**Transforming RC police car robot**

**Who it is for**
- Children from six up, playing indoors on smooth floors.
- We sell through large toy chains. They review the range every year on returns and on-time deliveries, so a toy forced by hand must survive.

**What it does**
- A 1:18 police supercar, white with black trim, that rises into a standing robot at one press of the handset and folds back at the next.
- It drives and turns on the spot in both forms.
- It holds either form without using power.

**Targets**
- Volume: 200,000 a year.
- As a car, mirrors included: at most 260 mm long, 110 mm wide and 75 mm high.
- As a robot: 170 to 215 mm tall, at most 190 mm wide.
- Mass without handset: at most 400 g.
- Change of form: at most 2 s each way.
- Driving speed: at least 0.6 m/s.
- Play time: 0.4 h of mixed driving per charge.
- The standing robot doesn't tip on a 10° slope, whichever way it faces.

**Loads and safety**
- A 10 N knock on anything that sticks out, in either form.
- A 50 N hand leaning on the rear of the car.
- A finger caught under the free end of the moving body can stop it with at most 10 N.
- Forcing the toy out of either form by hand does no damage.
- EN 71-1 and EN 62115. The battery opens only with a tool, and its fastener stays with the door.

**Must work with**
- Our 2.4 GHz handset.
- Our USB charging lead: 3.7 V lithium, JST RCY plug. The battery comes out for charging.

**Open**
- Construction, processes and suppliers.

# The design

**What leaves the floor**

The toy has to drive in both forms, so I first decide what never moves. If the rear wheels, motors, battery and board stay in a low base, no wire crosses a hinge and the weight stays down. The robot then grows out of that base: legs and torso fold up from the front, the roof stands up behind them, and the hood becomes the chest.

The simplest way up is one hinge with roof and hood as a single flap. With the 98° that the roof needs, the nose, 160 mm ahead of the hinge, ends 219 mm up. That is over the 215 limit, and a hood on end gives no shoulders. So I use a four-bar. The figure is one link, 102 mm from ankle to neck; the roof is the other, 105 mm from its hinge to the cowl; the hood's frame joins them. The roof turns 98°, the legs 101°, and the chest arrives only 5° nose down. The robot stands 192 mm tall.

The front wheels rise with the doors and become the arms, so the front of the base needs its own support. I put a small caster between two fixed feet. As a car I keep the front tyres 1.8 mm off the floor. If they carried 1 N at a friction of 0.7, they would resist a turn on the spot with 0.7 × 132 = 92 N·mm, while the rear wheels at rated torque give 0.76 N × 77 mm = 59 N·mm. The tyres still catch the nose when a child presses it.

**Arms without motors**

Two shoulder motors would add 34 g at the end of a 105 mm link, and leads over the hinges. But the chest already turns 106° against the legs, so I take the motion from there. A peg 7 mm off each neck axis pushes a slider 8.2 mm along a steel rod, and the slider's own peg turns the arm bar 70°. A second bar of equal length keeps door and wheel parallel to the car, and each side moves out 36 mm. The peg's throw is nearly a sine, so the doors clear the body early in the rise and close last. A light spring on each rod takes up the play, with about 1 N when closed.

I size the arms for a 10 N knock. On an open mirror, 59 mm from the shoulder, it makes about 590 N·mm, shared by two bars. By stiffness the arm bar, 4.2 × 3.6 mm, takes some 72%, or 47 MPa. The door's rear end lies 88 mm from the shoulder and loads the arm half as hard again, to about 70 MPa. Plain acetal yields near 65, so both bars of each arm are acetal with 25% glass, which bears about 130 MPa. The glass rubs on the sliders' pegs, whose wear has to be tested.

The 2.5 mm shoulder pin sees about 276 MPa from the mirror and 276 × 88 / 59 = 412 MPa from the door's end. A 2 mm pin would see 540 from the mirror alone. The 2 mm elbow pin sees 10 × 61 × 0.72 / 0.785 = 560 MPa. Soft wire would bend, so these pins are hardened to bear about 900 MPa.

Their seats are deep for the same reason: 3.1 mm of ABS round an elbow pin would see 6 × 10 × 61 × 0.72 / (2 × 3.1²) = 137 MPa, three times its yield. The elbow pin sits 6.1 mm deep, which brings that to 35 MPa. The shoulder pin sits 7.2 mm deep and presses with 6 × 10 × 88 × 0.72 / (2.5 × 7.2²) = 29 MPa. The second bar's outer pin sits 5.1 mm deep, for 6 × 10 × 50 × 0.28 / (2 × 5.1²) = 16 MPa. Blocks under the wheel carrier's shelf give the two outer pins this depth, and the door's screws pass below them.

**Lifting it, and letting a child stop it**

Chest, head and arms come to about 66 g, and half of the two links adds 25 g. At 105 mm that is 0.09 N m about the roof hinge. A crank of 12 mm throw pushes a 35.8 mm bar onto a 14 mm lever on the roof, and through the stroke the crank needs about 0.07 N m.

A size 130 motor drives it through a single-start worm on 28 teeth, then 8:36 and 10:44, which makes 554:1. At 8,000 rpm the crank turns at 14 rpm and covers its 122° in 1.45 s, with 0.15 N m rated. Spur gears alone could let the robot sink when the current stops; the worm should hold it.

A locked worm also means that a hand pushes against solid gears. With 10 N on the chest the standing lever, 8.2 mm effective, would load the bar with 128 N. So the last gear drives its shaft through a spring-loaded face clutch. The spring gives 31 N on nine teeth with 30° ramps. Without friction it slips at 31 × 5.6 × tan 30° = 0.10 N m; with greased friction, and the spring pressed further as the teeth climb, I estimate 0.17 to 0.26 N m, still to be tested. The crank must never reach dead centre, or the hand could no longer turn it and slip the clutch. It ends each stroke 26 to 28° out of line with the bar, and a peg on the gear case stops it before it can go over. The bar then sees up to 0.26 / 0.0053 = 49 N at the ends of the stroke, and some 58 N if the standing crank has run on to its peg, where its arm is down to 4.5 mm.

A cam on the crank works one leaf switch for both ends. The controller runs on briefly to the peg and cuts the motor after 3 s in any case.

**Driving**

Each rear wheel has its own 130 motor and a 19.8:1 train, so steering needs no linkage. A 34 mm tyre at 404 rpm runs 0.72 m/s. Rated torque is 0.013 N m per wheel, or 1.5 N of thrust for both; a 10° slope takes 0.6 N plus rolling drag. The lift uses the same cluster gear as the two drives.

If a hand puts 25 N on each rear wheel, the 2 mm half axle, 3.4 mm out from its bearing, sees 108 MPa. The moulded stub that carries it sees about 17 MPa at its root. Leaning on one side only doubles both, which leaves the stub little margin.

**Making 200,000 a year**

At this volume all plastic pieces are injection moulded. Shells, frame and gear cases are ABS, which is stiff, takes paint and can be staked. Walls are mostly 1.4 to 1.6 mm with about 1° of draft, and side cores form the hinge bores. Gears, bars, sliders and caster are acetal, because they slide; the arms' bars have 25% glass in it. Tyres are TPE, stretched on and snapped over a bead on the rims. Pins and axles are cold-heading steel wire, knurled where they press into plastic. The shoulder pins, and the 11 mm pins that serve the elbows and the second bars' pivots on the chest, are of a boron steel and are hardened after that. The armour is separate so that it can be sprayed silver before it goes on.

I buy the motors, a protected 14500 cell of 500 mAh, speaker, switches, lamps, screws, the gears' pins and the clutch's E-clip. The board is ours, on FR4. The drive motors' leads run in clips on the middle wall of their case, clear of the gears. The cell's RCY plug has enough lead to come out of the bay with it.

Assembly starts from the chassis. Speaker, drive unit, lift unit and board go in from above, the caster from below, and they can be tested there. Base cover, rear wheels and rear body follow. The figure is pinned at the ankles, then the chest frame at the neck, then sliders and arms. The roof is pinned to the body and to the lift bar, and one long pin joins chest, roof and head. The hood hides that pin. The battery hatch has one captive screw in a steel nut. The pressed pins aren't meant to come out again, so home service ends at the battery.

**Check against the brief**

- Volume of 200,000: the processes suit it, but it isn't shown yet. Suppliers, mould cavities, cycle times and assembly hours have to be settled.
- Car size: met, at 235 × 98 × 66 mm over wing and mirrors.
- Robot size: met, at 192 mm tall and 170 mm wide.
- Mass: 360 g estimated, met if the scales agree.
- Change in 2 s: met, at 1.45 s.
- Speed: met, at 0.72 m/s. Turning on the spot in both forms: two driven wheels give 59 N·mm for it; the drag of tyres and caster has to be worked out, and both forms tested.
- Play time: two motors at 0.5 A empty 500 mAh in 0.5 h, before the electronics take their share. 0.4 h allows 1.25 A in all, which leaves 0.25 A for lamps, sound, radio and lift. Their mean draw has to be worked out and the run tested.
- Holding without power: the worm's lead angle is 5.7°, so it locks only if friction stays above about 0.09. To be tested with grease.
- 10° slope: I put the centre of mass about 60 mm up and 20 mm inside the nearest tipping edge, which gives 18°. To be tested.
- 10 N knock: met on paper by the arms' bars, pins and seats, at the open mirrors and at the open doors' rear ends, with the pins' plastic seats to be tested; head and wing to be tested. A knock along the car on an open arm puts 10 × 42.7 / 7.1 = 60 N on the slider's peg; the strength of that peg and the neck's is still to be worked out.
- 50 N hand: met at the axle. Its stub sees 34 MPa if one wheel takes it all, so the notch at its root needs a sum; stub and whole body to be tested.
- Trapped finger: at most 0.53 N m from the clutch plus 0.09 from weight, over 105 mm, is 6 N at the free end. Met on paper, to be tested. Only 30 mm from the roof hinge it is 20 N: missed there, and that gap needs attention in the safety test. A soft guard that folds as the roof closes must keep fingers out of it all through the stroke; its room in the closed car has to be worked out.
- Forced by hand: the clutch slips in both forms when roof or chest is pushed; to be tested. Missed at the arms: an open arm pushed in by itself has no such release, so damage there isn't ruled out. Each arm bar needs a sprung joint at the shoulder, between the bar and its slotted end, so that the arm gives way as far as the roof and opens again by itself; its force and its room under the hood have to be worked out.
- EN 71-1 and EN 62115: to be tested. The hatch needs a tool and keeps its screw.
- Handset and charging lead: 2.4 GHz receiver and RCY plug provided; pairing to be tested.

I accept two other weak spots. The 6.2 mm caster roller suits smooth floors, not carpet. The front wheels don't roll when it drives as a car. Springs and clutch stay open. Both kinds of spring are worked hard: the arm springs reach about 680 MPa each time the robot rises, and the clutch spring stays at about 800 MPa, with 800 × 5.5 / 4.9 = 900 MPa as it slips. Their wire must be chosen for this and its life tested. The clutch's slip torque moves with its grease, which must be chosen to keep a trapped finger's force within 10 N.

The model that follows doesn't have the guard at the hinge gap and the sprung joints at the shoulders yet. Both hold up its release.

design.py (build123d, millimetres) builds the pieces and their assembly, and ends with product, the parts list, where each made piece names the folder of its shop programs. Its other words: bodies: what moves as one, the first standing still; joins: how the copies of a body hold; joints: a tree, each at 0 in the pose drawn; holds_by: the pair that keeps a setting, or hand, or load; flexible: thin and springy; stops: copies that meet at the end of a range; loops: pins that close a linkage; couples: gears, screws, belts and cables; followers: pushed along until they touch; rolls: how it runs on the floor; springs: their two ends; cables: drawn only; order: each copy with the way it comes from, and how far; show: about six seconds of the product at work; along: threaded on before the wire is fixed; yearly: how many are made in a year; spec: the ratings, loads, sizes and flows of such a product; turn: leaves its place by turning; drives: what moves each axis. Part 1 of 4:

FILE: design.py
"""Radio-controlled police car that rises into a robot, drawn standing.

It faces -y, +x is its left, and the origin lies on the floor under the rear axle. Pieces of the base, the figure
and the head are drawn where they stand; the roof's where they lie in the closed car; those of chest and arms
closed too, about the floor under the front axle."""

import cmath
import math
from functools import cache

from build123d import *


# ---------------------------------------------------------------- mouldings, screws and pins
WALL, DRAFT, RIB_DRAFT, PLAY = 1.6, 1, 0.6, 0.2
FILLET, ROOT = 0.7, 0.4  # inside corners between walls, and at the roots of ribs and bosses
SHUT_OFF = 4  # the lean of a window's edge, where the mould's halves shut on each other
SCREW_D, SCREW_HEAD, SHORT_SCREW, LONG_SCREW = 2.3, (4.4, 1.9), 6, 8  # tapping screws for plastics
PILOT, PILOT_MOUTH, SHORT_PILOT, LONG_PILOT, CLEAR, WELL, BOSS = 1.8, 2.8, 5.4, 7.2, 2.6, 4.9, 4.6
LUG, LUG_THICK, SPIGOT, SEAT = 5.8, 2.8, 3.8, 1.4  # a short screw takes two diameters beyond its seat
PIN_D, PIN_RUN, PIN_PRESS, PIN_HEAD = 2, 2.2, 1.97, (3.6, 0.8)
SHORT_PIN, MIDDLE_PIN, WHEEL_PIN, LONG_PIN, KNURL = 8, 11, 13, 29.3, 3  # the floor of its hole stops each pin; the long one ends flush, on the anvil
STOUT_PIN, STOUT_RUN, STOUT_PRESS, HINGE_PIN = 2.5, 2.7, 2.47, 7.2  # the hinge pins are pressed flush from outside
LINK_TIP, LINK_NECK, LINK_HEAD, LINK_PRESS, LINK_EYE = (4, 3), (4.6, 3.2), (6.4, 0.8), 3.97, 8  # the lift bar's shouldered pins, as (diameter, length)
FINE_PIN, FINE_RUN, FINE_PRESS, SLIP, END_PLAY = 1.5, 1.7, 1.47, 0.05, 0.1
PEG, LEAD_IN, STUD, STUD_HOLE, STUD_HEAD, STUD_PAD = 2.4, 0.4, 2, 2.2, (3.4, 1), 4.4

# ---------------------------------------------------------------- the four-bar, as (y, z)
WHEELBASE, AXLE = 132, (0, 17)
ANKLE, ROOF_HINGE, ROOF_SWING = (-65, 41.5), (-30, 55.5), 98
NECK_IN_CHEST, COWL_IN_CHEST, FRONT_AXLE = (-33, 21.5), (-1, 35.5), (0, 18.8)  # the closed car rides on its caster, the front tyres 1.8 clear
LEVER, LEVER_ANGLE, CRANK, THROW, LIFT_BAR = 14, -135, (-43.1, 20.2), 12, 35.8
# the arms, as (x, y) in the chest: a peg on the neck moves a slider, and the slider the arm bar
PEG_THROW, PEG_START, NECK_PEG, SLIDER_PEG = 7, -10, 4, 3.2
SLIDER_X, SLIDER_WIDE, SLIDER_REACH, SLIDER_BACK = 18.6, 4.4, 10, 3.2
ROD_Z, ROD_Y, ROD_LONG, ROD_HEAD = 15.7, -46.5, 31.2, (4.4, 0.8)  # the shoulder pins have the rods' diameter and head
# a spring on each rod takes up the play and holds the closed arm on its stops with 1 N
ARM_SPRING_D, ARM_SPRING_WIRE, ARM_SPRING_FREE, ARM_SPRING_COILS = 4, 0.3, 25, 16
SHOULDER, GUIDE_PIVOT, ARM_LINK = (24.4, -20.1), (20.5, -10), (6.5, 43)
ARM_BAR_Z, BAR_THICK, BAR_WIDE = 25, 3.6, 4.2  # for a knock on the arm
GUIDE_BAR_Z, GUIDE_THICK, GUIDE_WIDE, HUB_LONG, EYE = 29.8, 2.8, 3.4, 5.5, 5.4
GUIDE_TOP, ELBOW_TOP = GUIDE_BAR_Z + GUIDE_THICK, ARM_BAR_Z + BAR_THICK + 1
PIN_FLOOR, SHOULDER_FLOOR, ELBOW_FLOOR, EYE_FLOOR = (top + END_PLAY - long for top, long in (
    (GUIDE_TOP, MIDDLE_PIN), (ARM_BAR_Z + HUB_LONG, WHEEL_PIN), (ELBOW_TOP, MIDDLE_PIN), (GUIDE_TOP, WHEEL_PIN)))  # deep seats, for a knock on the open door's end

# ---------------------------------------------------------------- wheels
TYRE_D, TYRE_WIDE, TYRE_X, TREADS = 34, 13, 32, 30
RIM_D, SPOKES, SPOKE_TURN = 26, 5, (20, 46)
RIM_SEAT, TYRE_BORE, RIM_HUB_Z, RIM_BEAD, RIM_KEY = 24.6, 24, 3.3, (13.5, 11, 11.9), (1.2, 0.5)
CASTER, CASTER_TURN, TRAIL, ROLLER_D, ROLLER_WIDE, ROLLER_PLAY, FORK_WIDE = (0, -100), -33, 4.5, 6.2, 3.4, 0.4, 7.6
CASTER_BOSS, CASTER_Z, CASTER_SEAT, ROLLER_PIN = 10.4, (8, 14.36), 12.9, 8  # the closed figure's belt rests on the boss
CASTER_CROWN, CASTER_COLLAR = 7.6, 3  # the fork swivels on its steel pin and bears on a small greased collar

# ---------------------------------------------------------------- drives, all
MOTOR_D, MOTOR_FLAT, MOTOR_LONG, MOTOR_BOSS, MOTOR_NOSE, MOTOR_TAIL, MOTOR_EDGES = 20.4, 15.4, 25.1, 6.15, 1.6, 2.1, (1, 0.3)  # size 130
MOTOR_SHAFT, MOTOR_TAG, PINION_BORE, MOTOR_RPM = (2, 11.8), (7.6, 1.7, 2.6), 1.96, 8000  # the speed is under load
MODULE, SHIFT, BACKLASH, WORM_BACKLASH = 0.5, 0.45, 0.07, 0.05  # 20 degree involute teeth
GEAR_PLAY, MESH_CLOSER = 0.1, 0.1  # gears and journals run close and greased, and stand closer by what that play gives back
PINION_TEETH, CLUSTER_TEETH, LAST_TEETH, WORM_WHEEL_TEETH = 8, (36, 10), 44, 28
CLUSTER_FACE, CLUSTER_LONG, WORM_D, WORM_LONG = 2.5, 9.5, 5, 8
DRIVE_HALF, DRIVE_WALL, CASE_WALL, CLUSTER_RISE, MOTOR_SPREAD = 26.1, 1, 1.5, 29, 60
DRIVE_SCREWS, DRIVE_EARS, EAR_Z, EAR_X = [(-4.8, 36.4), (33.2, 27.8)], (-8, 19), 11.5, 29.2
CLUSTER_X, AXLE_GEAR_X, PINION_X, AXLE_START, HALF_AXLE, CLUSTER_PIN = 22.5, (15.9, 19.1), (19.4, 23.9), 1, 40.4, 50
LIFT_X, LIFT_HALF, LIFT_MOTOR_Y, LIFT_MOTOR_Z, WORM_WHEEL_Z = 6.9, 11.8, -23.1, 33.4, 41.3
LIFT_SCREWS, LIFT_EARS, LIFT_EAR_Z, LIFT_PIN, LIFT_PIN_X = [(-53.6, 38.4), (-9.8, 42.4)], [(21.8, -17.1), (-8, -42)], 10.6, 16, 2
OUTPUT_GEAR_X, SHAFT_D, HEX_X, CRANK_HEX, CRANK_HUB, JOURNAL, JOURNAL_BOSS = (8.7, 12.8), 6, 14.5, 4.6, 7.4, 5, 0.8
CLIP_GROOVE, CLIP_D, CLIP_THICK, CLIP_MOUTH, THRUST_R = 5, 11, 0.7, 4.1, (8.7, 9.9)  # E-clip DIN 6799 5
DOGS, DOG_R, DOG_HIGH, DOG_RAMP, CLUTCH_THICK = 9, (4.6, 6.6), 0.8, 30, 2
CUP_R, CLUTCH_LUGS, CLUTCH_LUG = (7.8, 9.4), 3, 3
SPRING_D, SPRING_WIRE, SPRING_FITTED, SPRING_FREE, SPRING_COILS = 9.6, 1, 7.2, 12.1, 2.5
CRANK_X, CRANK_BOSS, CAM_R, CAM_RAMP, CAM_LEAD, LIFT_BAR_X = (19, 22.5), 6.6, (13.4, 14.7), 10, 7, (22.7, 25.4)  # each ramp's middle lies 7 degrees inside the stroke
STOP_PEG, STOP_R, OVERRUN = 3.2, 8, (5, 2)  # the crank's own stops lie so many degrees past standing and closed, for the play of the pins
CASE_RIB, EAR_GUSSET = 1.2, (2.4, 6)  # ribs on the lift case; the gusset's distance from its screw, and its height

# ---------------------------------------------------------------- electrics, all
CELL_D, CELL_LONG, CELL_AT = 14.5, 52, (-66.2, 12.9)  # 14500 cell with its protection
BOARD, BOARD_Z, BOARD_THICK, BOARD_SCREWS, BOARD_REST = (-32, -6, -53, -15), 15, 1.2, [(-26, -49.5), (-9.3, -18.3)], (-30.8, -21.8)
SPEAKER_AT, SPEAKER_D, SPEAKER_HIGH, SPEAKER_SEAT = (-17.3, -28.3), 20, 4, 5.8
SWITCH_AT, SWITCH_BODY, SWITCH_KNOB, SWITCH_PITCH, SWITCH_TRAVEL = (-18.5, -44), (8.5, 3.7, 3.5), (1.5, 8), 2.5, 2  # SS12D00-G8
LEDS, LED_PITCH, LED_Z = [(-25.4, -41.5), (-12, -47.5)], 2.5, 9
CELL_PADS = [(-18.5, -51.4), (-14.5, -51.4)]
SOCKETS = {"left": (-27.8, -18.6), "right": (-20.8, -18.6), "home": (-14.4, -18.4), "lift": (-13.4, -24.6), "speaker": (-9.2, -37.6)}
AERIAL, BOARD_NOTCH, WIRE_SLOT, WIRE_D = (-30, -40.4), (-8.8, -28.4, -22.4), (26.2, 30.4), 0.9
BOARD_RELIEF = [(-31, -15), (-31, -19), (-32, -20)]  # the board's corner keeps 1 from the right tyre
LEAD_CLIPS, CLIP_SLIT, CLIP_REACH = [(-1, (4, 7.8), -12), (-1, (-8.6, 15), 100), (1, (1.5, 31.4), 40)], 1, 7  # side, place and slant on the drive's middle wall
HOME_BODY, HOME_THICK, HOME_SCREW, HOME_PEG, HOME_TAGS = (-29.1, -20.1, 33.2, 42), 3.2, (-23.1, 39.2), (-23.1, 35.2), (36, 38.5)  # leaf switch
LEAF_Y, LEAF_THICK, LEAF_GAP, LEAF_X, LEAF_BUMP, LEAF_SWING = -27.5, 0.25, 0.7, (20.1, 21.7), 1.2, 9

# ---------------------------------------------------------------- base
FLOOR, FLOOR_TOP, RIM_Z, TAIL_Z = 3.6, 5, 11.5, 22
TUB = [(9.4, -86.4, FLOOR), (25.4, -82.4, FLOOR), (28, -80.6, FLOOR), (28, 29, FLOOR), (9.6, -86.7, RIM_Z), (26.3, -82.8, RIM_Z), (30.4, -81, RIM_Z),
       (30.4, 32, RIM_Z), (9.8, -87, TAIL_Z), (26.5, -83.1, TAIL_Z), (30.6, -81.2, TAIL_Z), (30.6, 36, TAIL_Z)]
TOE = [(12.5, -82, 11.4), (26, -81, 11.4), (14.8, -96, 10.2), (24.9, -96, 10.2), (17.2, -106.8, 9), (23.9, -106, 9), (18.4, -109, 8.6), (22.2, -108.8, 8.6)]
TOE_RIDGE = [(17, -91, 11), (23.4, -91, 11), (17.4, -98, 11.7), (23, -98, 11.7), (18.8, -107, 9.5), (22.6, -107, 9.5)]
TOE_SOLE = 5.2
TOE_ROOM, TOE_CEILING = [(14.8, -86.8), (24.2, -84.4), (23.3, -95.9), (22.3, -106.4), (18.9, -106.6), (16.4, -95.7)], [(-110, 7.1), (-80, 10)]
SHELF, LEAD_WINDOW = [(29.2, -61.5), (38.6, -61.5, 1), (38.6, -20.5, 1), (29.2, -20.5)], (-20.7, -11.8)
TROUGH, PLUG_AT, PLUG = (23, -67.2, 25.2), (2, -62.9), (24, 6.6, 4)  # over the cell lies its plug, a JST RCY pair
BAY, BAY_TOP, HATCH_TABS, HATCH_SCREW, HATCH_EAR = (26.9, -73.9, -58.5), 20.6, 16, (-16, -54), (5.8, 7.2)
HATCH_THREAD, HATCH_SCREW_LONG, HATCH_HEAD, NUT, NUT_Z, KEEPER = 2.5, 6, (5, 2.1), (5, 2), 9.2, (4.5, 0.5)  # M2.5 screw, steel nut and retaining washer
NUT_STUDS = [((HATCH_SCREW[0] + side * 3.6, HATCH_SCREW[1]), "z", NUT_Z - 1, NUT_Z + NUT[1]) for side in (1, -1)]
COVER_SCREWS, BODY_SCREWS = [(0, -80.4), (33.7, -58), (-33.7, -58)], [(35.5, -24, RIM_Z), (33.6, 29.5, TAIL_Z)]
COVER_BACK, POST_X, POST = -57.2, (26.4, 30), [(-71.8, 22), (-71, 51, 3), (-59.5, 51, 3), (-58.6, 22)]
FOOT = [(12.4, -82.4, 12.5), (26.1, -82.3, 12.5), (12.7, -79.8, 25.8), (25.8, -79.6, 25.8), (12.7, -75, 28.6), (25.5, -75, 28.6), (12.7, -50, 29), (25.5, -50, 29)]
INSTEP = [(13.6, -72, 28.5), (23.8, -72, 28.5), (14, -69.8, 33), (23.4, -69.8, 33), (14, -65.5, 34.8), (26.6, -65.5, 34.4), (14, -50, 35.4), (26.6, -50, 35.4), (27, -69, 28.5)]
SKIRT = [(30, -79.5, 22), (30, -80.8, 20), (28.6, -79, 24), (30, -50, 22.6), (28.6, -50, 24)]
BRIDGE = [(17, -68.4, 30.5), (11.4, -66.2, 36.5), (11.2, -50, 45), (17, -50, 33)]
GRILLE = [(8, -86.2, 13), (8, -85.6, 19), (8, -81.4, 26), (8, -76.5, 30.2), (8, -60, 31), (16, -79, 13), (16, -76.5, 24), (16, -60, 26)]
HOOP, HOOP_X, HOOP_WIDE = [(-86.6, 13), (-86.4, 19.5), (-84.6, 24.4), (-81.2, 28.6), (-76.4, 31.8), (-70.5, 33.6), (-67, 33.6)], 8.2, 2.8
HOOP_CLAMPS, SIDE_PANEL = (-78.6, -76.8, -75), [(30.9, -78.4, 20.4), (30.9, -70.6, 20.4), (30.2, -79.2, 21.6), (30.2, -69.8, 21.6), (29, -79.2, 21.6), (29, -69.8, 21.6)]

# rear body: at each y the half section as (x, z), from the middle of the deck over groove and fender down the flank
REAR_ROWS = [(-73, [(0, 36), (24, 38), (33, 44.5), (37, 44), (41, 42), (44.2, 35)]),
             (-54, [(0, 43.5), (24, 44.5), (33.5, 45), (37.5, 43.5), (41.3, 41.5), (44.2, 35)]),
             (-42, [(0, 50.8), (25, 50.8), (35.5, 44.8), (38.8, 41.5), (42, 42), (44.2, 36)]),
             (-29, [(0, 53.6), (26, 53.4), (34.6, 47.6), (37.8, 44.4), (41.2, 45.8), (44.2, 39)]),
             (-12, [(0, 53.3), (26, 53), (32, 51), (35.5, 47.8), (39.4, 50.3), (44.1, 42)]),
             (6, [(0, 50), (24, 49.5), (30.5, 48.8), (34.2, 46.6), (39.2, 49.6), (44, 42)]),
             (24, [(0, 46.4), (24, 46), (30, 45.8), (33.6, 44.4), (39.2, 47.2), (43.4, 40)]),
             (43, [(0, 42.5), (23, 42), (28.5, 41.8), (32, 40.6), (37, 42), (41, 35)])]
REAR_SOFT, ARCH_R = [0, 0.2, 0, 0.15, 0.3, 0.45], 19.8
REAR_ENDS = [(46, -69.6, RIM_Z), (46, -67, 30), (46, -60, 45.5), (46, -50, 60), (46, 22, 60), (46, 38.4, RIM_Z), (46, 38, 30), (46, 29, 45.5),
             (20, 41, RIM_Z), (20, 40.6, 30), (20, 31.6, 45.5)]
DOOR_RECESS, DOOR_RECESS_X = [(-80, 19.3), (-56.4, 19.3), (-42, 42), (-40, 60), (-80, 60)], 39
PILLARS = [[(22, -56.5, 53.4), (31.8, -56, 53), (32.4, -37, 52.5), (22, -30, 52), (33.2, -61, 44.5), (22, -61, 44.5), (34, -31, 44.5)],
           [(22, -47.5, 56.6), (29.4, -47.5, 56.6), (22, -33, 54), (28.4, -33, 54), (32, -48.5, 51), (22, -48.5, 51), (32.4, -22, 49.5), (22, -20, 51)]]
BLISTER = [(41.4, -26, 45.8), (40, -26, 46.4), (41.4, -16, 48), (39, -16, 49.6), (41.2, -9, 48.4), (39, -9, 50.2)]
SILL_TAB = [(45.1, -24.4, 17), (45.1, -21.4, 17), (43.6, -24.4, 17.8), (43.6, -21.4, 17.8)]
HINGE_LUG_X, HINGE_LUG_R, CHEEK_X = (22.8, 26.7), 5.4, (19.3, 22.5)
WING_FOOT, WING_Z, WING_THICK = (40, 18, 48), 58, 2.4
WING_STUDS = [((side * WING_FOOT[0], WING_FOOT[1]), "z", WING_FOOT[2] + 0.5, WING_FOOT[2] - 1.8) for side in (1, -1)]
WING_PLATE = [(15.5, 48), (23.5, 48), (39.5, 50.5), (44, 55), (42.5, 58.4), (29.4, 58.9), (15.5, 49.6)]
WING_FIN = [(19, 47.8), (40, 46), (43.5, 53), (45, 59.5), (27, 59.8), (19, 51)]
WING_BLADE = [(0, 44), (12, 43.4), (40, 39.5), (40, 27), (12, 31.5), (0, 31)]

# ---------------------------------------------------------------- figure: the corners of each mass's front, left half
TORSO = [(0, -82.6, 126), (15.6, -77.2, 126), (18.8, -73, 117.5), (0, -83.2, 104), (12, -79.6, 104), (19.4, -71, 103), (10, -78, 93), (18, -71, 93)]
PELVIS = [(0, -80, 97), (0, -80.8, 86), (19.6, -72, 97.5), (19.8, -70, 85), (4, -77.4, 77), (0, -77.8, 77), (10, -78.6, 90)]
THIGH = [(8.6, -73, 86), (14.6, -74, 88), (19.6, -68.5, 88), (14.2, -68.6, 62), (19.4, -70.4, 62), (23.2, -66, 62), (22.6, -67.5, 72)]
SHIN = [(14.2, -68.2, 65.4), (19.6, -70.8, 65.4), (23, -66.6, 65.4), (13.6, -65.6, 45), (20, -68.8, 45), (23, -65.6, 45)]
FLANK = [(15.6, -77.4, 114), (19.2, -73, 118), (20, -71.5, 110), (13, -80, 106), (17, -77, 102), (20.2, -70.5, 102)]
PIPING, CALF_RIBS = [(17.6, -72.2, 83), (19, -71, 83), (21.4, -69.8, 68), (22.6, -68.4, 68)], (53, 56, 59, 62, 65)
BACK_LINE = [(-75, 127), (-70.4, 119), (-66, 111), (-62.8, 103), (-62.8, 86), (-55, 75), (-50, 68), (-48.4, 61), (-54, 51), (-60, 44), (-60, 30)]
BACK_SCREW, BACK_SPAN, HEEL_X, MASS_BACK = (9, 94.5), (86.2, 110.6), (22.6, 26.1), -45
HEEL = [(-67.6, 47), (-67.7, 38.2, 3), (-61.4, 38, 3.2), (-60.4, 47.2)]
STRUT, STRUT_X = [(-77.2, 124), (-77.4, 125.4), (-80.1, 126.2), (-81.8, 132), (-79.4, 136.5), (-68, 147.2, 3), (-56, 148, 2.6), (-56.6, 142, 2.4), (-65, 139.2), (-73, 133), (-71.4, 121)], (11.1, 14.6)
NECK_BAR, NECK_BAR_Y, HEAD_ROOM = (129.8, 131.6), (-78.6, -81.2), -77.6
STRUT_ROOT = [(-84, 116), (-84, 124.6), (-74, 124.6), STRUT[-1], (-76.4, 116)]
# armour: plates (x, z), each on a V that sweeps back from its nose at y
SWEEP, BEVEL, BREAST_BACK, BELT_BACK, GUARD_BACK = 0.42, 0.6, -75, -71.4, -63.6
BREAST = [(-86, [(0, 110.6), (7, 114.4), (12, 124.2), (0, 125.2)]), (-86.8, [(0, 101.8), (4.4, 102.8), (7.8, 113.4), (0, 111.4)]), (-85.6, [(0, 98.4), (6.3, 100.4), (9, 109), (0, 109)]),
          (-85, [(0, 109.6), (12.6, 110.8), (15.8, 117), (15.4, 124), (0, 124.6)])]
BREAST_SIDE = [(-86.7, [(4, 109.6), (14.2, 110.6), (17.2, 116), (6, 114)]), (-85.5, [(5, 107.8), (12.8, 108.6), (15.2, 112), (5, 112)])]
BREAST_CREST = [(0, -87.2, 124.6), (0, -87.4, 119), (0, -86.2, 111.4), (2.6, -84.4, 125.5), (2.4, -84.6, 117.6), (0, -85.6, 125.7)]
BREAST_WING = [[(6.4, -84.4, 114.6), (7.6, -84.8, 113), (9.6, -82.8, 112.2), (11.6, -81.6, 123.6), (18, -78.4, 125.2), (24, -75.8, 122.1), (21.2, -78.6, 122.8), (16.8, -78.8, 116.4)],
               [(3.4, -84.6, 124.2), (4.6, -85, 118.8), (3, -84.4, 118), (6.2, -83, 118.4)]]
BELT = [(-84.2, [(0, 82), (5.3, 81.4), (5.4, 94.4), (0, 94.6)]), (-81.6, [(0, 72.8), (5.4, 73.4), (4.8, 83), (0, 84)])]
BELT_SIDE = [(-84.5, [(4.6, 77.8), (22.8, 88.2), (22.9, 92.6), (4.6, 84)]), (-84.2, [(4.5, 83.6), (15.4, 88.6), (13.8, 91), (4.5, 90.4)]),
             (-84.4, [(15.1, 88.6), (22.7, 92.2), (23.2, 98), (17.3, 97.9), (13.6, 90.9)]), (-83.7, [(8.4, 89.2), (14, 90.6), (17.6, 97.4), (13.4, 96.5)])]
SHIN_PLATES, THIGH_PLATES = [66.4, 60, 53.4, 47, 41.6], [83, 78.5, 74.4, 70, 65]
BELT_STUDS = [((side * 6, 88), "y", -80.4, -76.6) for side in (1, -1)]  # place, direction, root and seat
GUARD_STUDS = {side: [((side * 18.2, 51), "y", -69.3, -65.6), ((side * 18.2, 61), "y", -70.4, -66.7)] for side in (1, -1)}
BREAST_PEG, BREAST_SCREW, BREAST_SEAT = (0, 120), (0, 108), -79.6
HEAD_Z, HEAD_BACK, HEAD_SCREW_Y = 175.6, -40.5, -41
SKULL = [(-40.5, 8.1, 10.4), (-43.5, 7.85, 10.1), (-46.5, 7.4, 9.6), (-49.4, 6.2, 8.3), (-51.4, 4.4, 6.4), (-52.4, 2.2, 3.8)]  # y, half width, half height
FACE = [[(0, -53.6, 180.4), (0, -54, 175), (1.5, -52.8, 178), (0, -51.6, 183.2), (1.1, -50.8, 183), (0, -48.5, 185), (0.9, -48.2, 184.8)],
        [(0, -53.4, 174), (0, -53.9, 170), (1.2, -52.4, 169.6), (0.7, -52.4, 174)],
        [(0, -53.4, 168.8), (4, -51.8, 168.6), (0, -53, 166.4), (3.8, -51.2, 166.4), (3, -48.5, 165.4), (0, -49.4, 165.2)]]
FACE_SIDE = [[(1, -53.3, 178.2), (1, -53.4, 176.8), (7, -48, 179.8), (4.6, -49.6, 182.8), (5, -51.2, 180.2)],
             [(0.9, -53.2, 174.4), (0.9, -53.1, 173.4), (4.8, -51.8, 174.8), (5, -51.6, 173.6)],
             [(5.8, -50.8, 172.4), (7.9, -46.8, 172.8), (7.7, -46.6, 168.6), (4.6, -50.8, 166.2), (5.6, -47.6, 165.9), (5.2, -51.2, 168.6)]]
FLAP, FLAP_HALF, FLAP_SWING = [(-26.6, 171), (-35.2, 192.6)], (9.3, 8.2), 95
FLAP_BACK, FLAP_EAR, FLAP_LEDGE, FLAP_STOP_X, FLAP_STOP_Z = 2, 6.2, (-28.9, -27.6), 6.4, 30.8  # the flap's two stops

# ---------------------------------------------------------------- roof, closed
ROOF_ROWS = [(-147, [(0, 42.4), (14, 41.6), (31, 38.5), (38, 34)]),
             (-132, [(0, 49.6), (14, 49), (31, 46.4), (37.8, 41)]),
             (-106, [(0, 61), (13, 60.6), (27, 58), (37.8, 41)]),
             (-86, [(0, 65), (13, 64.8), (26.5, 62.6), (37.8, 42)]),
             (-62, [(0, 65.2), (13, 65), (27, 63.2), (37.8, 44)]),
             (-38, [(0, 63), (13, 62.9), (27.5, 62), (36, 45)])]
ROOF_SOFT, ROOF_PLAN = [0, 0.45, 0.2, 0], [(0, -140), (9.8, -140), (10, -144), (39, -131.8), (39, -38.8), (0, -38.8)]
BELT_LINE = [(-150, 30), (-141, 39), (-131, 43), (-100, 42.6), (-66, 45.4), (-59, 55), (-49, 57.6), (-30, 57.6)]
WINDSCREEN, SIDE_WINDOW = [(0, -138), (14, -138), (28, -132.5, 2), (22.5, -105, 3), (0, -106.5)], [(34.4, -122), (35.2, -73), (30, -68), (28.8, -86), (29.2, -105)]
SPINE_LINE, SPINE_PLAN = [(-49, 57.7), (-66, 57.7), (-80, 54), (-88, 54), (-121, 46.4)], [(0, -49), (18, -49), (18, -63), (4, -84), (4, -122), (0, -122)]
SPINE_SCREW, BRACKET_SCREW, BRACKET_Z = (0, -84), (5.5, -54), 54.5
BRACKET_FOOT, SPINE_RIB, SPINE_RIB_X = 53.3, [(-64, 57), (-64, 58.4), (-84, 58.4), (-112, 51.6), (-112, 47.8), (-88, 53.4), (-80, 53.4)], (2.6, 3.8)
COWL_SCREW, COWL_PAD = (0, -114), (45.6, 48.8)

# ---------------------------------------------------------------- chest and arms, closed
HOOD_ROWS = [(-58, [(0, 21), (6.5, 20.4), (19, 17.5), (27, 14), (31.5, 12), (37, 9)]),
             (-49, [(0, 29.6), (8.6, 28.8), (20, 25.6), (28.5, 21.5), (33, 19.5), (38.5, 15)]),
             (-41, [(0, 34.2), (10.5, 33.6), (20, 31), (29.3, 27.8), (33.6, 28.4), (40, 21.5)]),
             (-31, [(0, 36.4), (11, 36), (20, 35.2), (29.5, 33.6), (34.8, 34.8), (41.4, 28)]),
             (-21, [(0, 39.8), (11, 39.6), (20, 39.2), (30, 38), (36.4, 38.8), (42.2, 32)]),
             (-12, [(0, 42.8), (11, 42.6), (20, 42), (30.5, 41), (37, 41.3), (42.4, 35)]),
             (0, [(0, 44.5), (11, 44.4), (20, 44), (31, 43), (37.2, 43), (42.4, 37)])]
HOOD_SOFT, HOOD_FOOT, HOOD_ARCH = [0, 0, 0.45, 0, 0.25, 0.4], 16.8, (24.6, 41.4)
HOOD_PLAN = [(0, -56.6), (8, -55.6), (20, -49.4), (29.6, -41.6), (31.2, -47.6), (34.2, -47.8), (40.4, -40.5), (43.4, -30), (43.6, 10), (0, 10)]
HOOD_BACK, HOOD_NOTCH = [(9.8, -12.9), (37.2, -1.5), (46, -1.5)], (9.8, -34.8)
HOOD_LIP, HOOD_SCREW, HOOD_SEAT = [(0, 21.6), (8, 21.8), (29.4, 25.6)], (27.4, -33), 17.5
HOOD_PANEL = [(10.4, -40.6, 34.4), (28.6, -27.4, 35.8), (10.4, -35, 36), (10.4, -15, 41.8), (30, -9, 41.6)]
HOOD_INTAKE = [(35, 10), (35.2, 19.8), (41.4, 20.6), (41.6, 10)]
LAMP, LAMP_HOLE = [(34.2, -43.5), (37.5, -41.5), (39.8, -31), (38.6, -23), (36, -31)], (34.6, -36.2)
BLADE, BLADE_STRUT = [(0, -55.8, 17), (12.2, -55.3, 17), (29.2, -46, 19.2)], [(7.6, -55.2, 21.7), (14.6, -56.8, 14.1)]
SPLITTER_Z, SPLITTER = (12.6, 14.1), [(0, -55.4), (11, -55.4), (15, -57.6), (24, -55.2), (35, -51), (43.2, -46), (44.6, -30), (44.6, -26), (0, -26)]
BLADE_STUDS = [((side * 15.8, -55.3), "z", SPLITTER_Z[1] + 0.2, SPLITTER_Z[0]) for side in (1, -1)]
GRILLE_WALL, CANARD = [(0, -52), (13.4, -52), (28.6, -43)], [(44.1, -34.2, 18.6), (43.6, -37.2, 23.2), (43, -42.4, 22.6), (42.9, -45.2, 15)]
NECK_BOSS_X, RIB_X, RIB = 7.2, (8.8, 10.9), [(-51, 13), (-51, 21), (-37, 29.5), (-14, 36.5), (2.6, 39.6, 3.2), (2.6, 33, 2.4), (-14, 24.6), (-37, 13)]
DOOR_ROWS = [(8, [(39, 40), (42.2, 35.5), (44.2, 28), (43.8, 18), (44.6, 13.5), (44.6, 6)]),
             (28, [(39, 38), (42, 34), (43.6, 27), (43, 18), (44.6, 13.5), (44.6, 6)]),
             (56, [(40, 43), (42.4, 38), (43.6, 28), (43.2, 18), (44.6, 13.5), (44.6, 6)]),
             (85, [(41.2, 46.5), (42.6, 40), (43.8, 29), (43.6, 18), (44.6, 13.5), (44.6, 6)])]
DOOR = [(10, 8.4), (60.8, 8.4, 1.5), (60.8, 19.4), (80.5, 39), (83.2, 42.6, 1.5), (74, 44.4, 6), (54, 41), (33, 36.8, 20), (22, 37.2), (10, 38.8)]
FENDER, FENDER_FOOT = [(44.6, 18.4), (44.6, 19.8), (43.1, 22), (38.4, 21.9), (38.4, 20.5), (41.8, 20.3), (43, 19.2), (43, 18.4)], 8.6  # (x, radius)
FENDER_VENT = [(21.4, 124), (24, 124), (24, 150), (21.4, 150), (21.5, 137)]  # (radius, angle)
MIRROR, MIRROR_ROOT = (44.4, 31.6, 42.4), (38.9, 36.2, 36.7)
DRUM_X, DRUM_R, DRUM_FOOT, SOCKET = (28.5, 41), 19.2, 11.2, (25, 12, 7.6)
DOOR_SCREWS, DOOR_PLATE_X = [(26, 14.4), (36, 14.4)], (35.6, 37)  # they pass below the seats of the arm's pins
DOOR_LUG, DOOR_LUG_X = (59, 65.3, 19.4, 21.6), (39.2, 42.6)  # lies on the rear body's sill and against its recess
CARRIER_RIBS, CARRIER_FRONT = (11.5, 15.6, 19.7), (-16.4, -15)


# ================================================================ plane geometry
def turned(point, centre, angle):
    spot = complex(*centre) + (complex(*point) - complex(*centre)) * cmath.rect(1, math.radians(angle))
    return spot.real, spot.imag


def polar(centre, radius, angle):
    return turned((centre[0] + radius, centre[1]), centre, angle)


def heading(start, end):
    return math.degrees(math.atan2(end[1] - start[1], end[0] - start[0]))


def meet(a, from_a, b, from_b):
    """Where two links from a and b meet, on the left of the way from a to b."""
    span = math.dist(a, b)
    return polar(a, from_a, heading(a, b) + math.degrees(math.acos((from_a**2 + span**2 - from_b**2) / (2 * from_a * span))))


def shifted(point, by):
    return point[0] + by[0], point[1] + by[1]


def mesh_distance(*teeth):
    return MODULE * sum(teeth) / 2


# ---------------------------------------------------------------- where the links stand
NECK_CLOSED, COWL_CLOSED = shifted(NECK_IN_CHEST, (-WHEELBASE, 0)), shifted(COWL_IN_CHEST, (-WHEELBASE, 0))
COWL = turned(COWL_CLOSED, ROOF_HINGE, -ROOF_SWING)
NECK = meet(ANKLE, math.dist(ANKLE, NECK_CLOSED), COWL, math.dist(NECK_CLOSED, COWL_CLOSED))
CHEST_PITCH = heading(NECK, COWL) - heading(NECK_CLOSED, COWL_CLOSED)
LEG_SWING = (heading(ANKLE, NECK_CLOSED) - heading(ANKLE, NECK)) % 360
CHEST = Pos(0, *COWL) * Rot(CHEST_PITCH, 0, 0) * Pos(0, -COWL_IN_CHEST[0], -COWL_IN_CHEST[1])
ROOF = Pos(0, *ROOF_HINGE) * Rot(-ROOF_SWING, 0, 0) * Pos(0, -ROOF_HINGE[0], -ROOF_HINGE[1])
LEVER_CLOSED, LEVER_PIN = (polar(ROOF_HINGE, LEVER, LEVER_ANGLE - swing) for swing in (0, ROOF_SWING))
CRANK_PIN, CRANK_CLOSED = (meet(pin, LIFT_BAR, CRANK, THROW) for pin in (LEVER_PIN, LEVER_CLOSED))
CRANK_ANGLE = heading(CRANK, CRANK_PIN)
STROKE = CRANK_ANGLE - heading(CRANK, CRANK_CLOSED)
PEG_END = PEG_START + LEG_SWING + CHEST_PITCH
PEG_AT = polar(NECK, PEG_THROW, 90 - PEG_END + CHEST_PITCH)
SLIDER_SHUT, SLIDER_OPEN = (NECK_IN_CHEST[0] + PEG_THROW * math.sin(math.radians(angle)) for angle in (PEG_START, PEG_END))
SLOT_SHUT, SLOT_OPEN = (heading(SHOULDER, (SLIDER_X, y + SLIDER_REACH)) for y in (SLIDER_SHUT, SLIDER_OPEN))
ARM_SWING = (SLOT_SHUT - SLOT_OPEN) % 360
ARM_OPEN = turned(ARM_LINK, (0, 0), -ARM_SWING)
ELBOW, GUIDE_EYE = shifted(SHOULDER, ARM_LINK), shifted(GUIDE_PIVOT, ARM_LINK)
ARM_SPRING_FITTED = ROD_Y + ROD_LONG - SLIDER_OPEN - SLIDER_BACK
# gear centres
FIRST_MESH, LAST_MESH = (mesh_distance(*teeth) - MESH_CLOSER for teeth in ((PINION_TEETH, CLUSTER_TEETH[0]), (CLUSTER_TEETH[1], LAST_TEETH)))
DRIVE_CLUSTER = polar(AXLE, LAST_MESH, CLUSTER_RISE)
LEFT_MOTOR, RIGHT_MOTOR = (polar(DRIVE_CLUSTER, FIRST_MESH, way * MOTOR_SPREAD) for way in (-1, 1))
WORM_WHEEL = (LIFT_MOTOR_Y - WORM_D / 2 - mesh_distance(WORM_WHEEL_TEETH), WORM_WHEEL_Z)
LIFT_CLUSTER = meet(CRANK, LAST_MESH, WORM_WHEEL, FIRST_MESH)
DRIVE_RATIO = CLUSTER_TEETH[0] / PINION_TEETH * LAST_TEETH / CLUSTER_TEETH[1]
LIFT_RATIO = WORM_WHEEL_TEETH * DRIVE_RATIO


def from_chest(point, flap=0):
    """Where a point (y, z) of the standing robot lies in the chest; with flap, once the head has folded so far."""
    return turned(shifted(point, (COWL_IN_CHEST[0] - COWL[0], COWL_IN_CHEST[1] - COWL[1])), COWL_IN_CHEST, flap - CHEST_PITCH)


def folded(point):
    """Where a point (y, z) of the figure lies in the chest of the closed car."""
    return shifted(turned(point, ANKLE, LEG_SWING), (WHEELBASE, 0))


def along_line(a, b, y):
    return y, a[1] + (b[1] - a[1]) * (y - a[0]) / (b[0] - a[0])


def drawn_in(x, height):
    """Where a rib's drafted face lies at that height from its root."""
    return x - height * math.tan(math.radians(RIB_DRAFT))


# ================================================================ features of mouldings
def spot(u, v, along, at):
    """The point (u, v) of a view along an axis: (y, z) along x, (x, z) along y, (x, y) along z."""
    return Vector({"x": (at, u, v), "y": (u, at, v), "z": (u, v, at)}[along])


def oblong(u0, u1, v0, v1, radius=0):
    return [(u, v, radius) for u, v in ((u0, v0), (u1, v0), (u1, v1), (u0, v1))]


def whole(half):
    """An outline or a set of corners with its mirror image in x."""
    return [*half, *((-p[0], *p[1:]) for p in reversed(half) if p[0])]


def pair(*solids):
    return [*solids, *(solid.mirror(Plane.YZ) for solid in solids)]


def corners(outline):
    """Each corner (u, v) or (u, v, radius) with the ways in and out of it, and how far it turns, outward corners positive."""
    points = [complex(*p[:2]) for p in outline]
    hand = math.copysign(1, sum((a.conjugate() * b).imag for a, b in zip(points, points[1:] + points[:1])))
    for k, here in enumerate(points):
        come, go = here - points[k - 1], points[(k + 1) % len(points)] - here
        yield here, come / abs(come), go / abs(go), cmath.phase(go / come) * hand, hand, (*outline[k], 0)[2]


def grown(outline, by):
    """The outline moved outward; by may give a figure for each corner."""
    out = []
    for k, (here, come, go, turn, hand, radius) in enumerate(corners(outline)):
        step = by[k] if isinstance(by, list) else by
        here += -1j * hand * (come + go) / abs(come + go) * step / math.cos(turn / 2)
        out.append((here.real, here.imag, radius and max(radius + step * math.copysign(1, turn), 0.2)))
    return out


def rim_of(outline, along, at):
    """The outline as a wire of lines and arcs."""
    place, runs = lambda p: spot(p.real, p.imag, along, at), []
    for here, come, go, turn, _, radius in corners(outline):
        back = radius * math.tan(abs(turn) / 2)
        runs.append([here - come * back, here + (go - come) / abs(go - come) * radius * (1 / math.cos(turn / 2) - 1), here + go * back] if radius else [here])
    edges = []
    for run, following in zip(runs, runs[1:] + runs[:1]):
        if len(run) > 1:
            edges.append(Edge.make_three_point_arc(*map(place, run)))
        edges.append(Edge.make_line(place(run[-1]), place(following[0])))
    return Wire(edges)


def round_about(circles):
    """The outline of a band laid anticlockwise round circles (u, v, radius)."""
    ways = [heading(a, b) - 90 + math.degrees(math.asin((a[2] - b[2]) / math.dist(a[:2], b[:2]))) for a, b in zip(circles, circles[1:] + circles[:1])]
    turns = [(way - ways[k - 1]) % 360 for k, way in enumerate(ways)]
    return [(*polar(c[:2], c[2] / math.cos(math.radians(turn / 2)), way - turn / 2), c[2]) for c, way, turn in zip(circles, ways, turns)]


def prism(outline, along, start, end, draft=0):
    """An extrusion that narrows by its draft from start to end."""
    if not draft:
        return Solid.extrude(Face(rim_of(outline, along, start)), spot(0, 0, along, end - start))
    return Solid.make_loft([rim_of(outline, along, start), rim_of(grown(outline, -abs(end - start) * math.tan(math.radians(draft))), along, end)], ruled=True)


def post(at, d, along, start, end, draft=0):
    """A round post or hole of diameter d at start, which narrows by its draft toward end."""
    plane, long = Plane(spot(*at[:2], along, start), z_dir=spot(0, 0, along, end - start)), abs(end - start)
    return Solid.make_cone(d / 2, d / 2 - long * math.tan(math.radians(draft)), long, plane) if draft else Solid.make_cylinder(d / 2, long, plane)


def pilot(at, along, start, deep):
    """A tapping screw's hole, straight at the mouth and drafted further in; deep is signed."""
    mouth = start + math.copysign(PILOT_MOUTH, deep)
    return post(at, PILOT, along, start, mouth) + post(at, PILOT, along, mouth, start + deep, DRAFT)


def pin_seat(at, d, floor):
    """A blind upright hole."""
    return post(at, d, "z", floor, floor + PILOT_MOUTH) + post(at, d, "z", floor + PILOT_MOUTH, floor + MIDDLE_PIN, -RIB_DRAFT)


def peg(at, d, along, start, end):
    """A peg that sets a piece in its place, with a lead-in at its end."""
    shoulder = end - math.copysign(LEAD_IN, end - start)
    return post(at, d, along, start, shoulder) + post(at, d, along, shoulder, end, 25)


def mouth(at, d, along, face, deep):
    """The lead-in of a hole; deep is signed."""
    return post(at, d + 2 * abs(deep) - 0.02, along, face, face + deep, 45)


def stud(at, along, root, seat):
    """A stud and the head that a hot punch makes of its end, behind the seat."""
    return [post(at, STUD, along, root, seat, RIB_DRAFT), post(at, STUD_HEAD[0], along, seat, seat + math.copysign(STUD_HEAD[1], seat - root), 20)]


def hexagon(at, flats):
    return [polar(at, flats / math.sqrt(3), 30 + 60 * k) for k in range(6)]


def band(line, thick):
    """The outline of a wall on the left of an open line."""
    ways = [heading(a, b) for a, b in zip(line, line[1:])]
    bends = [(a, (b - a + 180) % 360 - 180) for a, b in zip(ways[:1] + ways, ways + ways[-1:])]
    return [*line, *[polar(p, thick / math.cos(math.radians(bend / 2)), way + bend / 2 + 90) for p, (way, bend) in zip(line, bends)][::-1]]


def facets(points):
    """The faceted body that the corners span."""
    return ConvexPolyhedron(points, mode=Mode.PRIVATE).solid()


def relief(points, along, base):
    """A faceted boss with these corners, whose flanks run down to the base with draft."""
    k = "xyz".index(along)
    flat = [complex(*(v for i, v in enumerate(p) if i != k)) for p in points]
    middle = sum(flat) / len(flat)
    reach = min(max(((p - middle) * cmath.rect(1, math.radians(a))).real for p in flat) for a in range(0, 360, 5))
    apex = spot(middle.real, middle.imag, along, base + math.copysign(reach / math.tan(math.radians(DRAFT * 0.8)) + max(abs(p[k] - base) for p in points), points[0][k] - base))
    return facets([*points, *(apex + (Vector(p) - apex) * ((base - tuple(apex)[k]) / (p[k] - tuple(apex)[k])) for p in points)])


def cored(body, wall, mouth):
    """The room inside a faceted body that is open toward mouth."""
    room = body
    for face in body.faces() if wall else []:
        if face.normal_at().dot(Vector(mouth)) < 0.999:
            room = room.split(Plane(face.center() - face.normal_at() * wall, z_dir=face.normal_at()), Keep.BOTTOM) or room
    return room.solid()


def fin(outline, x0, x1, root, way=(0, 1)):
    """A plate with this (y, z) outline, from x0 to x1 at the point root, that thins with draft in the direction way."""
    along, lean = Vector(0, *way).normalized(), math.tan(math.radians(RIB_DRAFT))
    heights = [(Vector(0, *p[:2]) - Vector(0, *root)).dot(along) for p in outline]
    wedge = [Vector(x + side * lean * h, *root) + along * h + along.cross(Vector(wide, 0, 0))
             for x, side in ((x0, 1), (x1, -1)) for h in (min(heights) - 1, max(heights) + 1) for wide in (-80, 80)]
    return (prism(outline, "x", x0 - 1, x1 + 1) & facets(wedge)).solid()


def stations(rows, count):
    """Rows at even steps, on curves that pass through the given ones and never overshoot them."""
    ys, flat = [row[0] for row in rows], [[v for p in row[1] for v in p] for row in rows]
    rates = [[(v - u) / (y1 - y0) for u, v in zip(a, b)] for a, b, y0, y1 in zip(flat, flat[1:], ys, ys[1:])]
    slopes = [rates[0], *([2 * p * q / (p + q) if p * q > 0 else 0 for p, q in zip(a, b)] for a, b in zip(rates, rates[1:])), rates[-1]]
    for i in range(count):
        y = ys[0] + (ys[-1] - ys[0]) * i / (count - 1)
        k = max(n for n in range(len(rows) - 1) if ys[n] <= y + 1e-9)
        h, t = ys[k + 1] - ys[k], (y - ys[k]) / (ys[k + 1] - ys[k])
        row = [(1 + 2 * t) * (1 - t) ** 2 * a + t * (1 - t) ** 2 * h * p + t * t * (3 - 2 * t) * b + t * t * (t - 1) * h * q for a, b, p, q in zip(flat[k], flat[k + 1], slopes[k], slopes[k + 1])]
        yield y, list(zip(row[::2], row[1::2]))


def flowing(sections, soft):
    """A smooth loft along y through sections of corners, each creased (0) or blended over that share of its sides."""
    wires = []
    for y, outline in sections:
        points = [spot(*p[:2], "y", y) for p in outline]
        runs = [[p + (points[k - 1] - p) * s, p, p + (points[(k + 1) % len(points)] - p) * s] if s else [p] for k, (p, s) in enumerate(zip(points, soft))]
        wires.append(Wire([edge for run, following in zip(runs, runs[1:] + runs[:1])
                           for edge in ([Edge.make_bezier(*run)] if len(run) > 1 else []) + [Edge.make_line(run[-1], following[0])]]))
    return Solid.make_loft(wires)


def bodywork(rows, soft, floor, wall=0.0, count=11):
    """A symmetric body through half sections, whose flanks run down to the floor; with wall, the room under that skin."""
    sections = [(y, whole([*half, (half[-1][0] + (half[-1][1] - floor) * math.tan(math.radians(DRAFT * 1.2)), floor)])) for y, half in stations(rows, count)]
    rooms = []
    for k, (y, outline) in enumerate(sections):
        (y0, before), (y1, after) = sections[max(k - 1, 0)], sections[min(k + 1, count - 1)]
        outward = [(complex(*q[:2]) - complex(*p)) / abs(complex(*q[:2]) - complex(*p)) for p, q in zip(outline, grown(outline, 1))]
        steep = [((complex(*b) - complex(*a)) / out).real / (y1 - y0) for a, b, out in zip(before, after, outward)]
        rooms.append((y, [(x, floor - wall if p[1] == floor else z) for p, (x, z, _) in zip(outline, grown(outline, [-wall * math.hypot(1, s) for s in steep]))]))
    return flowing(rooms, [*soft, 0, 0, *soft[:0:-1]])


def joined(solids):
    return solids[0].fuse(*solids[1:])


def inside_corners(body, x=None, y=None, z=None, longer=0.0, sharper=60, room=False):
    """The body's sharp inside corners that lie wholly at a level, or between two, of each axis that is given; of a room, the edges that would leave such corners."""
    spans = [(-math.inf, math.inf) if span is None else sorted(span) if isinstance(span, tuple) else (span, span) for span in (x, y, z)]
    within = lambda point: all(low - 0.01 < v < high + 0.01 for v, (low, high) in zip(point, spans))
    sides = {}
    for face in body.faces():
        for edge in face.edges():
            if edge.length > longer and all(within(edge @ t) for t in (0, 0.25, 0.5, 0.75, 1)):
                sides.setdefault(edge, []).append((face.normal_at(edge @ 0.5), edge % 0.5))
    sharp = lambda first, second: (first[0].cross(second[0]).dot(first[1]) > 0) == room and first[0].get_angle(second[0]) > sharper
    return [edge for edge, faces in sides.items() if len(faces) == 2 and sharp(*faces)]


def paired_corners(body, x, **where):
    """The inside corners between two distances from the middle, left and right."""
    return [edge for side in (1, -1) for edge in inside_corners(body, x=(side * x[0], side * x[1]), **where)]


def domed(solid, axis, end, radius):
    """The solid with the rim of its first (0) or last (-1) face along an axis rounded."""
    return solid.fillet(radius, solid.faces().sort_by(axis)[end].edges())

def teeth_of(count, shift, backlash=BACKLASH):
    """A face of involute teeth, the first of them on +x."""
    pitch, pressure = MODULE * count / 2, math.radians(20)
    base, root, tip = pitch * math.cos(pressure), pitch - MODULE * (1.25 - shift), pitch + MODULE * (shift + (0.8 if shift > 0 else 0.95))
    involute = lambda angle: math.tan(angle) - angle
    half = lambda r: math.degrees((MODULE * (math.pi / 2 + 2 * shift * math.tan(pressure)) - backlash) / 2 / pitch + involute(pressure) - involute(math.acos(min(base / r, 1))))
    start, edges = max(base, root), []
    for k in range(count):
        at = lambda r, side, turn=0: polar((0, 0), r, 360 * (k + turn) / count + side * half(r))
        edges += [Edge.make_three_point_arc(at(start, side), at((start + tip) / 2, side), at(tip, side)) for side in (-1, 1)]
        edges += [Edge.make_line(at(root, side), at(start, side)) for side in (-1, 1) if start > root]
        edges += [Edge.make_three_point_arc(at(tip, -1), at(tip, 0), at(tip, 1)), Edge.make_three_point_arc(at(root, 1), at(root, 0, 0.5), at(root, -1, 1))]
    return Face(Wire(edges))


UP, DOWN, BACK = (0, 0, 1), (0, 0, -1), (0, 1, 0)
SEATED = (Align.CENTER, Align.CENTER, Align.MIN)
CUT = Mode.SUBTRACT


# ================================================================ base
@cache
def tub(wall=0.0):
    return cored(facets(whole(TUB)), wall, UP)


@cache
def caster_arm(wall=0.0):
    return cored(relief(whole([(8.6, -85, CASTER_Z[1] - 0.8), (4.2, CASTER[1], CASTER_Z[1] - 0.4)]), "z", CASTER_Z[0] + 0.4), wall, DOWN)


def toe_room():
    """Each toe is hollow from below."""
    room = prism(TOE_ROOM, "z", TOE_SOLE, RIM_Z, DRAFT) & prism([(-110, 0), *TOE_CEILING, (-80, 0)], "x", 0, 30)
    return room.solid().fillet(FILLET, [edge for edge in room.edges() if edge.center().Z > TOE_SOLE + PLAY])


def bay(wall):
    """The cell's bay with the trough for its plug, grown by wall."""
    return joined([prism(oblong(-half - wall, half + wall, front - wall, BAY[2] + wall), "z", FLOOR + wall / 2, top + wall, RIB_DRAFT) for half, front, top in ((*BAY[:2], BAY_TOP), TROUGH)])


CHASSIS_RIM = [(-120, RIM_Z), (23, RIM_Z), (26, TAIL_Z), (60, TAIL_Z)]
EAR_SCREWS = [*((side * EAR_X, y, EAR_Z) for y in DRIVE_EARS for side in (1, -1)), *((*at, LIFT_EAR_Z) for at in LIFT_EARS)]


def floor_posts():
    """The seat of the hatch's ear, posts for the lift case, the board and the cover, and the speaker's ring, all blended into the floor."""
    (hatch_x, hatch_y), root = HATCH_SCREW, FLOOR_TOP - 0.5
    with BuildPart() as posts:
        add(prism(oblong(-32, 32, -90, -10), "z", root, FLOOR_TOP))
        add([prism(oblong(hatch_x - 4.7, hatch_x + 4.7, BAY[2], hatch_y + 4.5, 1), "z", root, 8.7, DRAFT), post(HATCH_SCREW, 8.2, "z", 8, NUT_Z + NUT[1], DRAFT)])
        add([*(post(at, BOSS, "z", root, top, RIB_DRAFT) for places, top in ((LIFT_EARS, LIFT_EAR_Z), (BOARD_SCREWS, BOARD_Z)) for at in places), post(COVER_SCREWS[0], WELL + 2.6, "z", root, RIM_Z, DRAFT)])
        add(post(SPEAKER_AT, SPEAKER_D + 2.4, "z", root, FLOOR_TOP + 2.8) - post(SPEAKER_AT, SPEAKER_D - 2.4, "z", root, FLOOR_TOP + 3))
        fillet(inside_corners(posts.part, z=FLOOR_TOP), ROOT)
        add(tub(0.3), mode=Mode.INTERSECT)
    return posts.part


def chassis_windows():
    """Where the hatch's tabs hook over the floor, and where the cell's lead leaves the bay."""
    return [*pair(prism(oblong(HATCH_TABS - 2.4, HATCH_TABS + 2.4, BAY[1] - 3.2, BAY[1] + 0.1), "z", FLOOR_TOP, 30, -SHUT_OFF)),
            prism(oblong(*LEAD_WINDOW, BAY[2] - 2.2, BAY[2] + 2.2), "z", BOARD_Z + 1, 30, -SHUT_OFF)]


def make_chassis():
    hatch_x, hatch_y = HATCH_SCREW
    corners_of = lambda **where: inside_corners(chassis.part, **where)
    with BuildPart() as chassis:
        add(tub())
        add(tub(FLOOR_TOP - FLOOR), mode=CUT)
        add(prism([*CHASSIS_RIM, (60, 40), (-120, 40)], "x", -40, 40), mode=CUT)
        # the cell's bay and the ledge for its hatch
        add([bay(1.2), *(prism(oblong(-31, 31, front, back), "z", FLOOR + 0.6, top, RIB_DRAFT) & tub(0.7) for front, back, top in ((BAY[1] - 1.2, BAY[2] + 1.2, RIM_Z), (BAY[1] - 2.4, BAY[1], FLOOR_TOP + 1.2)))])
        fillet(corners_of(y=(BAY[2], 40), longer=2), FILLET)
        fillet([*corners_of(y=(-90, BAY[1] - 0.7), z=(FLOOR_TOP, FLOOR_TOP + 1.2)), *corners_of(y=(BAY[1] - 3, BAY[1] - 0.7), z=(FLOOR_TOP, RIM_Z))], FILLET)
        fillet([*corners_of(z=BAY_TOP + 1.2), *corners_of(z=RIM_Z, y=(BAY[1] - 2, BAY[2] + 1.5))], ROOT)
        # toes, and the caster's arm with its bearing
        add([solid - tub(0.7) for solid in (*pair(relief(TOE, "z", TOE_SOLE), relief(TOE_RIDGE, "z", TOE_SOLE + 3)), caster_arm())])
        add([*pair(toe_room()), caster_arm(WALL) & prism(oblong(-10, 10, -110, -88.6), "z", 0, 20, RIB_DRAFT), prism(oblong(-10, 10, -87.2, -82), "z", RIM_Z, 20)], mode=CUT)
        fillet([*corners_of(z=TOE_SOLE, y=(-87, -80)), *corners_of(z=CASTER_Z[0] + 0.4, y=(-87, -80))], ROOT)
        fillet(corners_of(x=(-7, 7), y=(CASTER[1] - 1, -88), z=(CASTER_Z[0], CASTER_SEAT)), FILLET)
        add(post(CASTER, CASTER_BOSS, "z", *CASTER_Z, DRAFT))
        add([post(CASTER, CASTER_BOSS - 2.6, "z", CASTER_Z[0], CASTER_SEAT - SEAT, DRAFT) - post(CASTER, BOSS, "z", CASTER_Z[0], CASTER_SEAT, -DRAFT), post(CASTER, PIN_RUN, "z", *CASTER_Z), post(CASTER, PIN_HEAD[0] + 0.8, "z", CASTER_SEAT, 20)], mode=CUT)
        # shelves that carry the base cover and the rear body
        add(pair(prism(SHELF, "z", RIM_Z - SEAT, RIM_Z), prism(oblong(29.6, 36.8, 26.4, 32.8, 0.6), "z", TAIL_Z - SEAT, TAIL_Z)))
        fillet(paired_corners(chassis.part, (29.9, 31), y=(SHELF[0][1], 34), z=(RIM_Z - SEAT, TAIL_Z)), FILLET)
        # posts for the drive case, the rest for the board's edge, and what stands on the floor
        add([*(post(at, BOSS, "z", FLOOR_TOP - 0.4, EAR_Z, -RIB_DRAFT) for at in EAR_SCREWS[:4]), post(BOARD_REST, 2, "z", RIM_Z - 0.5, BOARD_Z, DRAFT), floor_posts()])
        add(post(SPEAKER_AT, SPEAKER_D + 0.1, "z", SPEAKER_SEAT, BOARD_Z + 1, -DRAFT), mode=CUT)
        add(bay(0), mode=CUT)
        fillet(corners_of(x=(-BAY[0], BAY[0]), y=BAY[1:]), FILLET)
        add([prism(oblong(-BAY[0], BAY[0], BAY[1] - 0.7, BAY[1] + 1), "z", FLOOR, FLOOR_TOP), prism(oblong(hatch_x - 3.2, hatch_x + 3.2, BAY[2] - 1, hatch_y + 3), "z", FLOOR, HATCH_EAR[1], DRAFT)], mode=CUT)
        # the hatch screw's nut goes in from above and two studs are staked over it; the retaining washer lies in a recess below
        add([post(HATCH_SCREW, KEEPER[0] + 0.3, "z", HATCH_EAR[1], HATCH_EAR[1] + KEEPER[1] + END_PLAY), post(HATCH_SCREW, HATCH_THREAD + 0.4, "z", HATCH_EAR[1], NUT_Z),
             prism(hexagon(HATCH_SCREW, NUT[0] - SLIP), "z", NUT_Z, NUT_Z + NUT[1]), prism(hexagon(HATCH_SCREW, NUT[0] - SLIP), "z", NUT_Z + NUT[1] - LEAD_IN, NUT_Z + NUT[1], -15)], mode=CUT)
        add([solid for each in NUT_STUDS for solid in stud(*each)])
        add(chassis_windows(), mode=CUT)
        # sound holes, the switch's slot and the lamps' windows
        add([post(at, 2.2, "z", FLOOR, FLOOR_TOP) for at in (SPEAKER_AT, *(polar(SPEAKER_AT, 5, 60 * k) for k in range(6)))], mode=CUT)
        add([prism(oblong(SWITCH_AT[0] - 4, SWITCH_AT[0] + 4, SWITCH_AT[1] - 2.5, SWITCH_AT[1] + 2.5, 1.5), "z", FLOOR, FLOOR_TOP), *(post(at, 3.3, "z", FLOOR, FLOOR_TOP + 1) for at in LEDS)], mode=CUT)
        add([*(pilot(at, "z", at[2], -SHORT_PILOT) for at in EAR_SCREWS), *(pilot(at, "z", BOARD_Z, -LONG_PILOT) for at in BOARD_SCREWS),
             post(COVER_SCREWS[0], WELL + 0.2, "z", FLOOR, RIM_Z - SEAT, DRAFT)], mode=CUT)
        add([post(at, CLEAR, "z", RIM_Z - 1.6, TAIL_Z) for at in (*COVER_SCREWS, *whole(BODY_SCREWS))], mode=CUT)
    return chassis.part
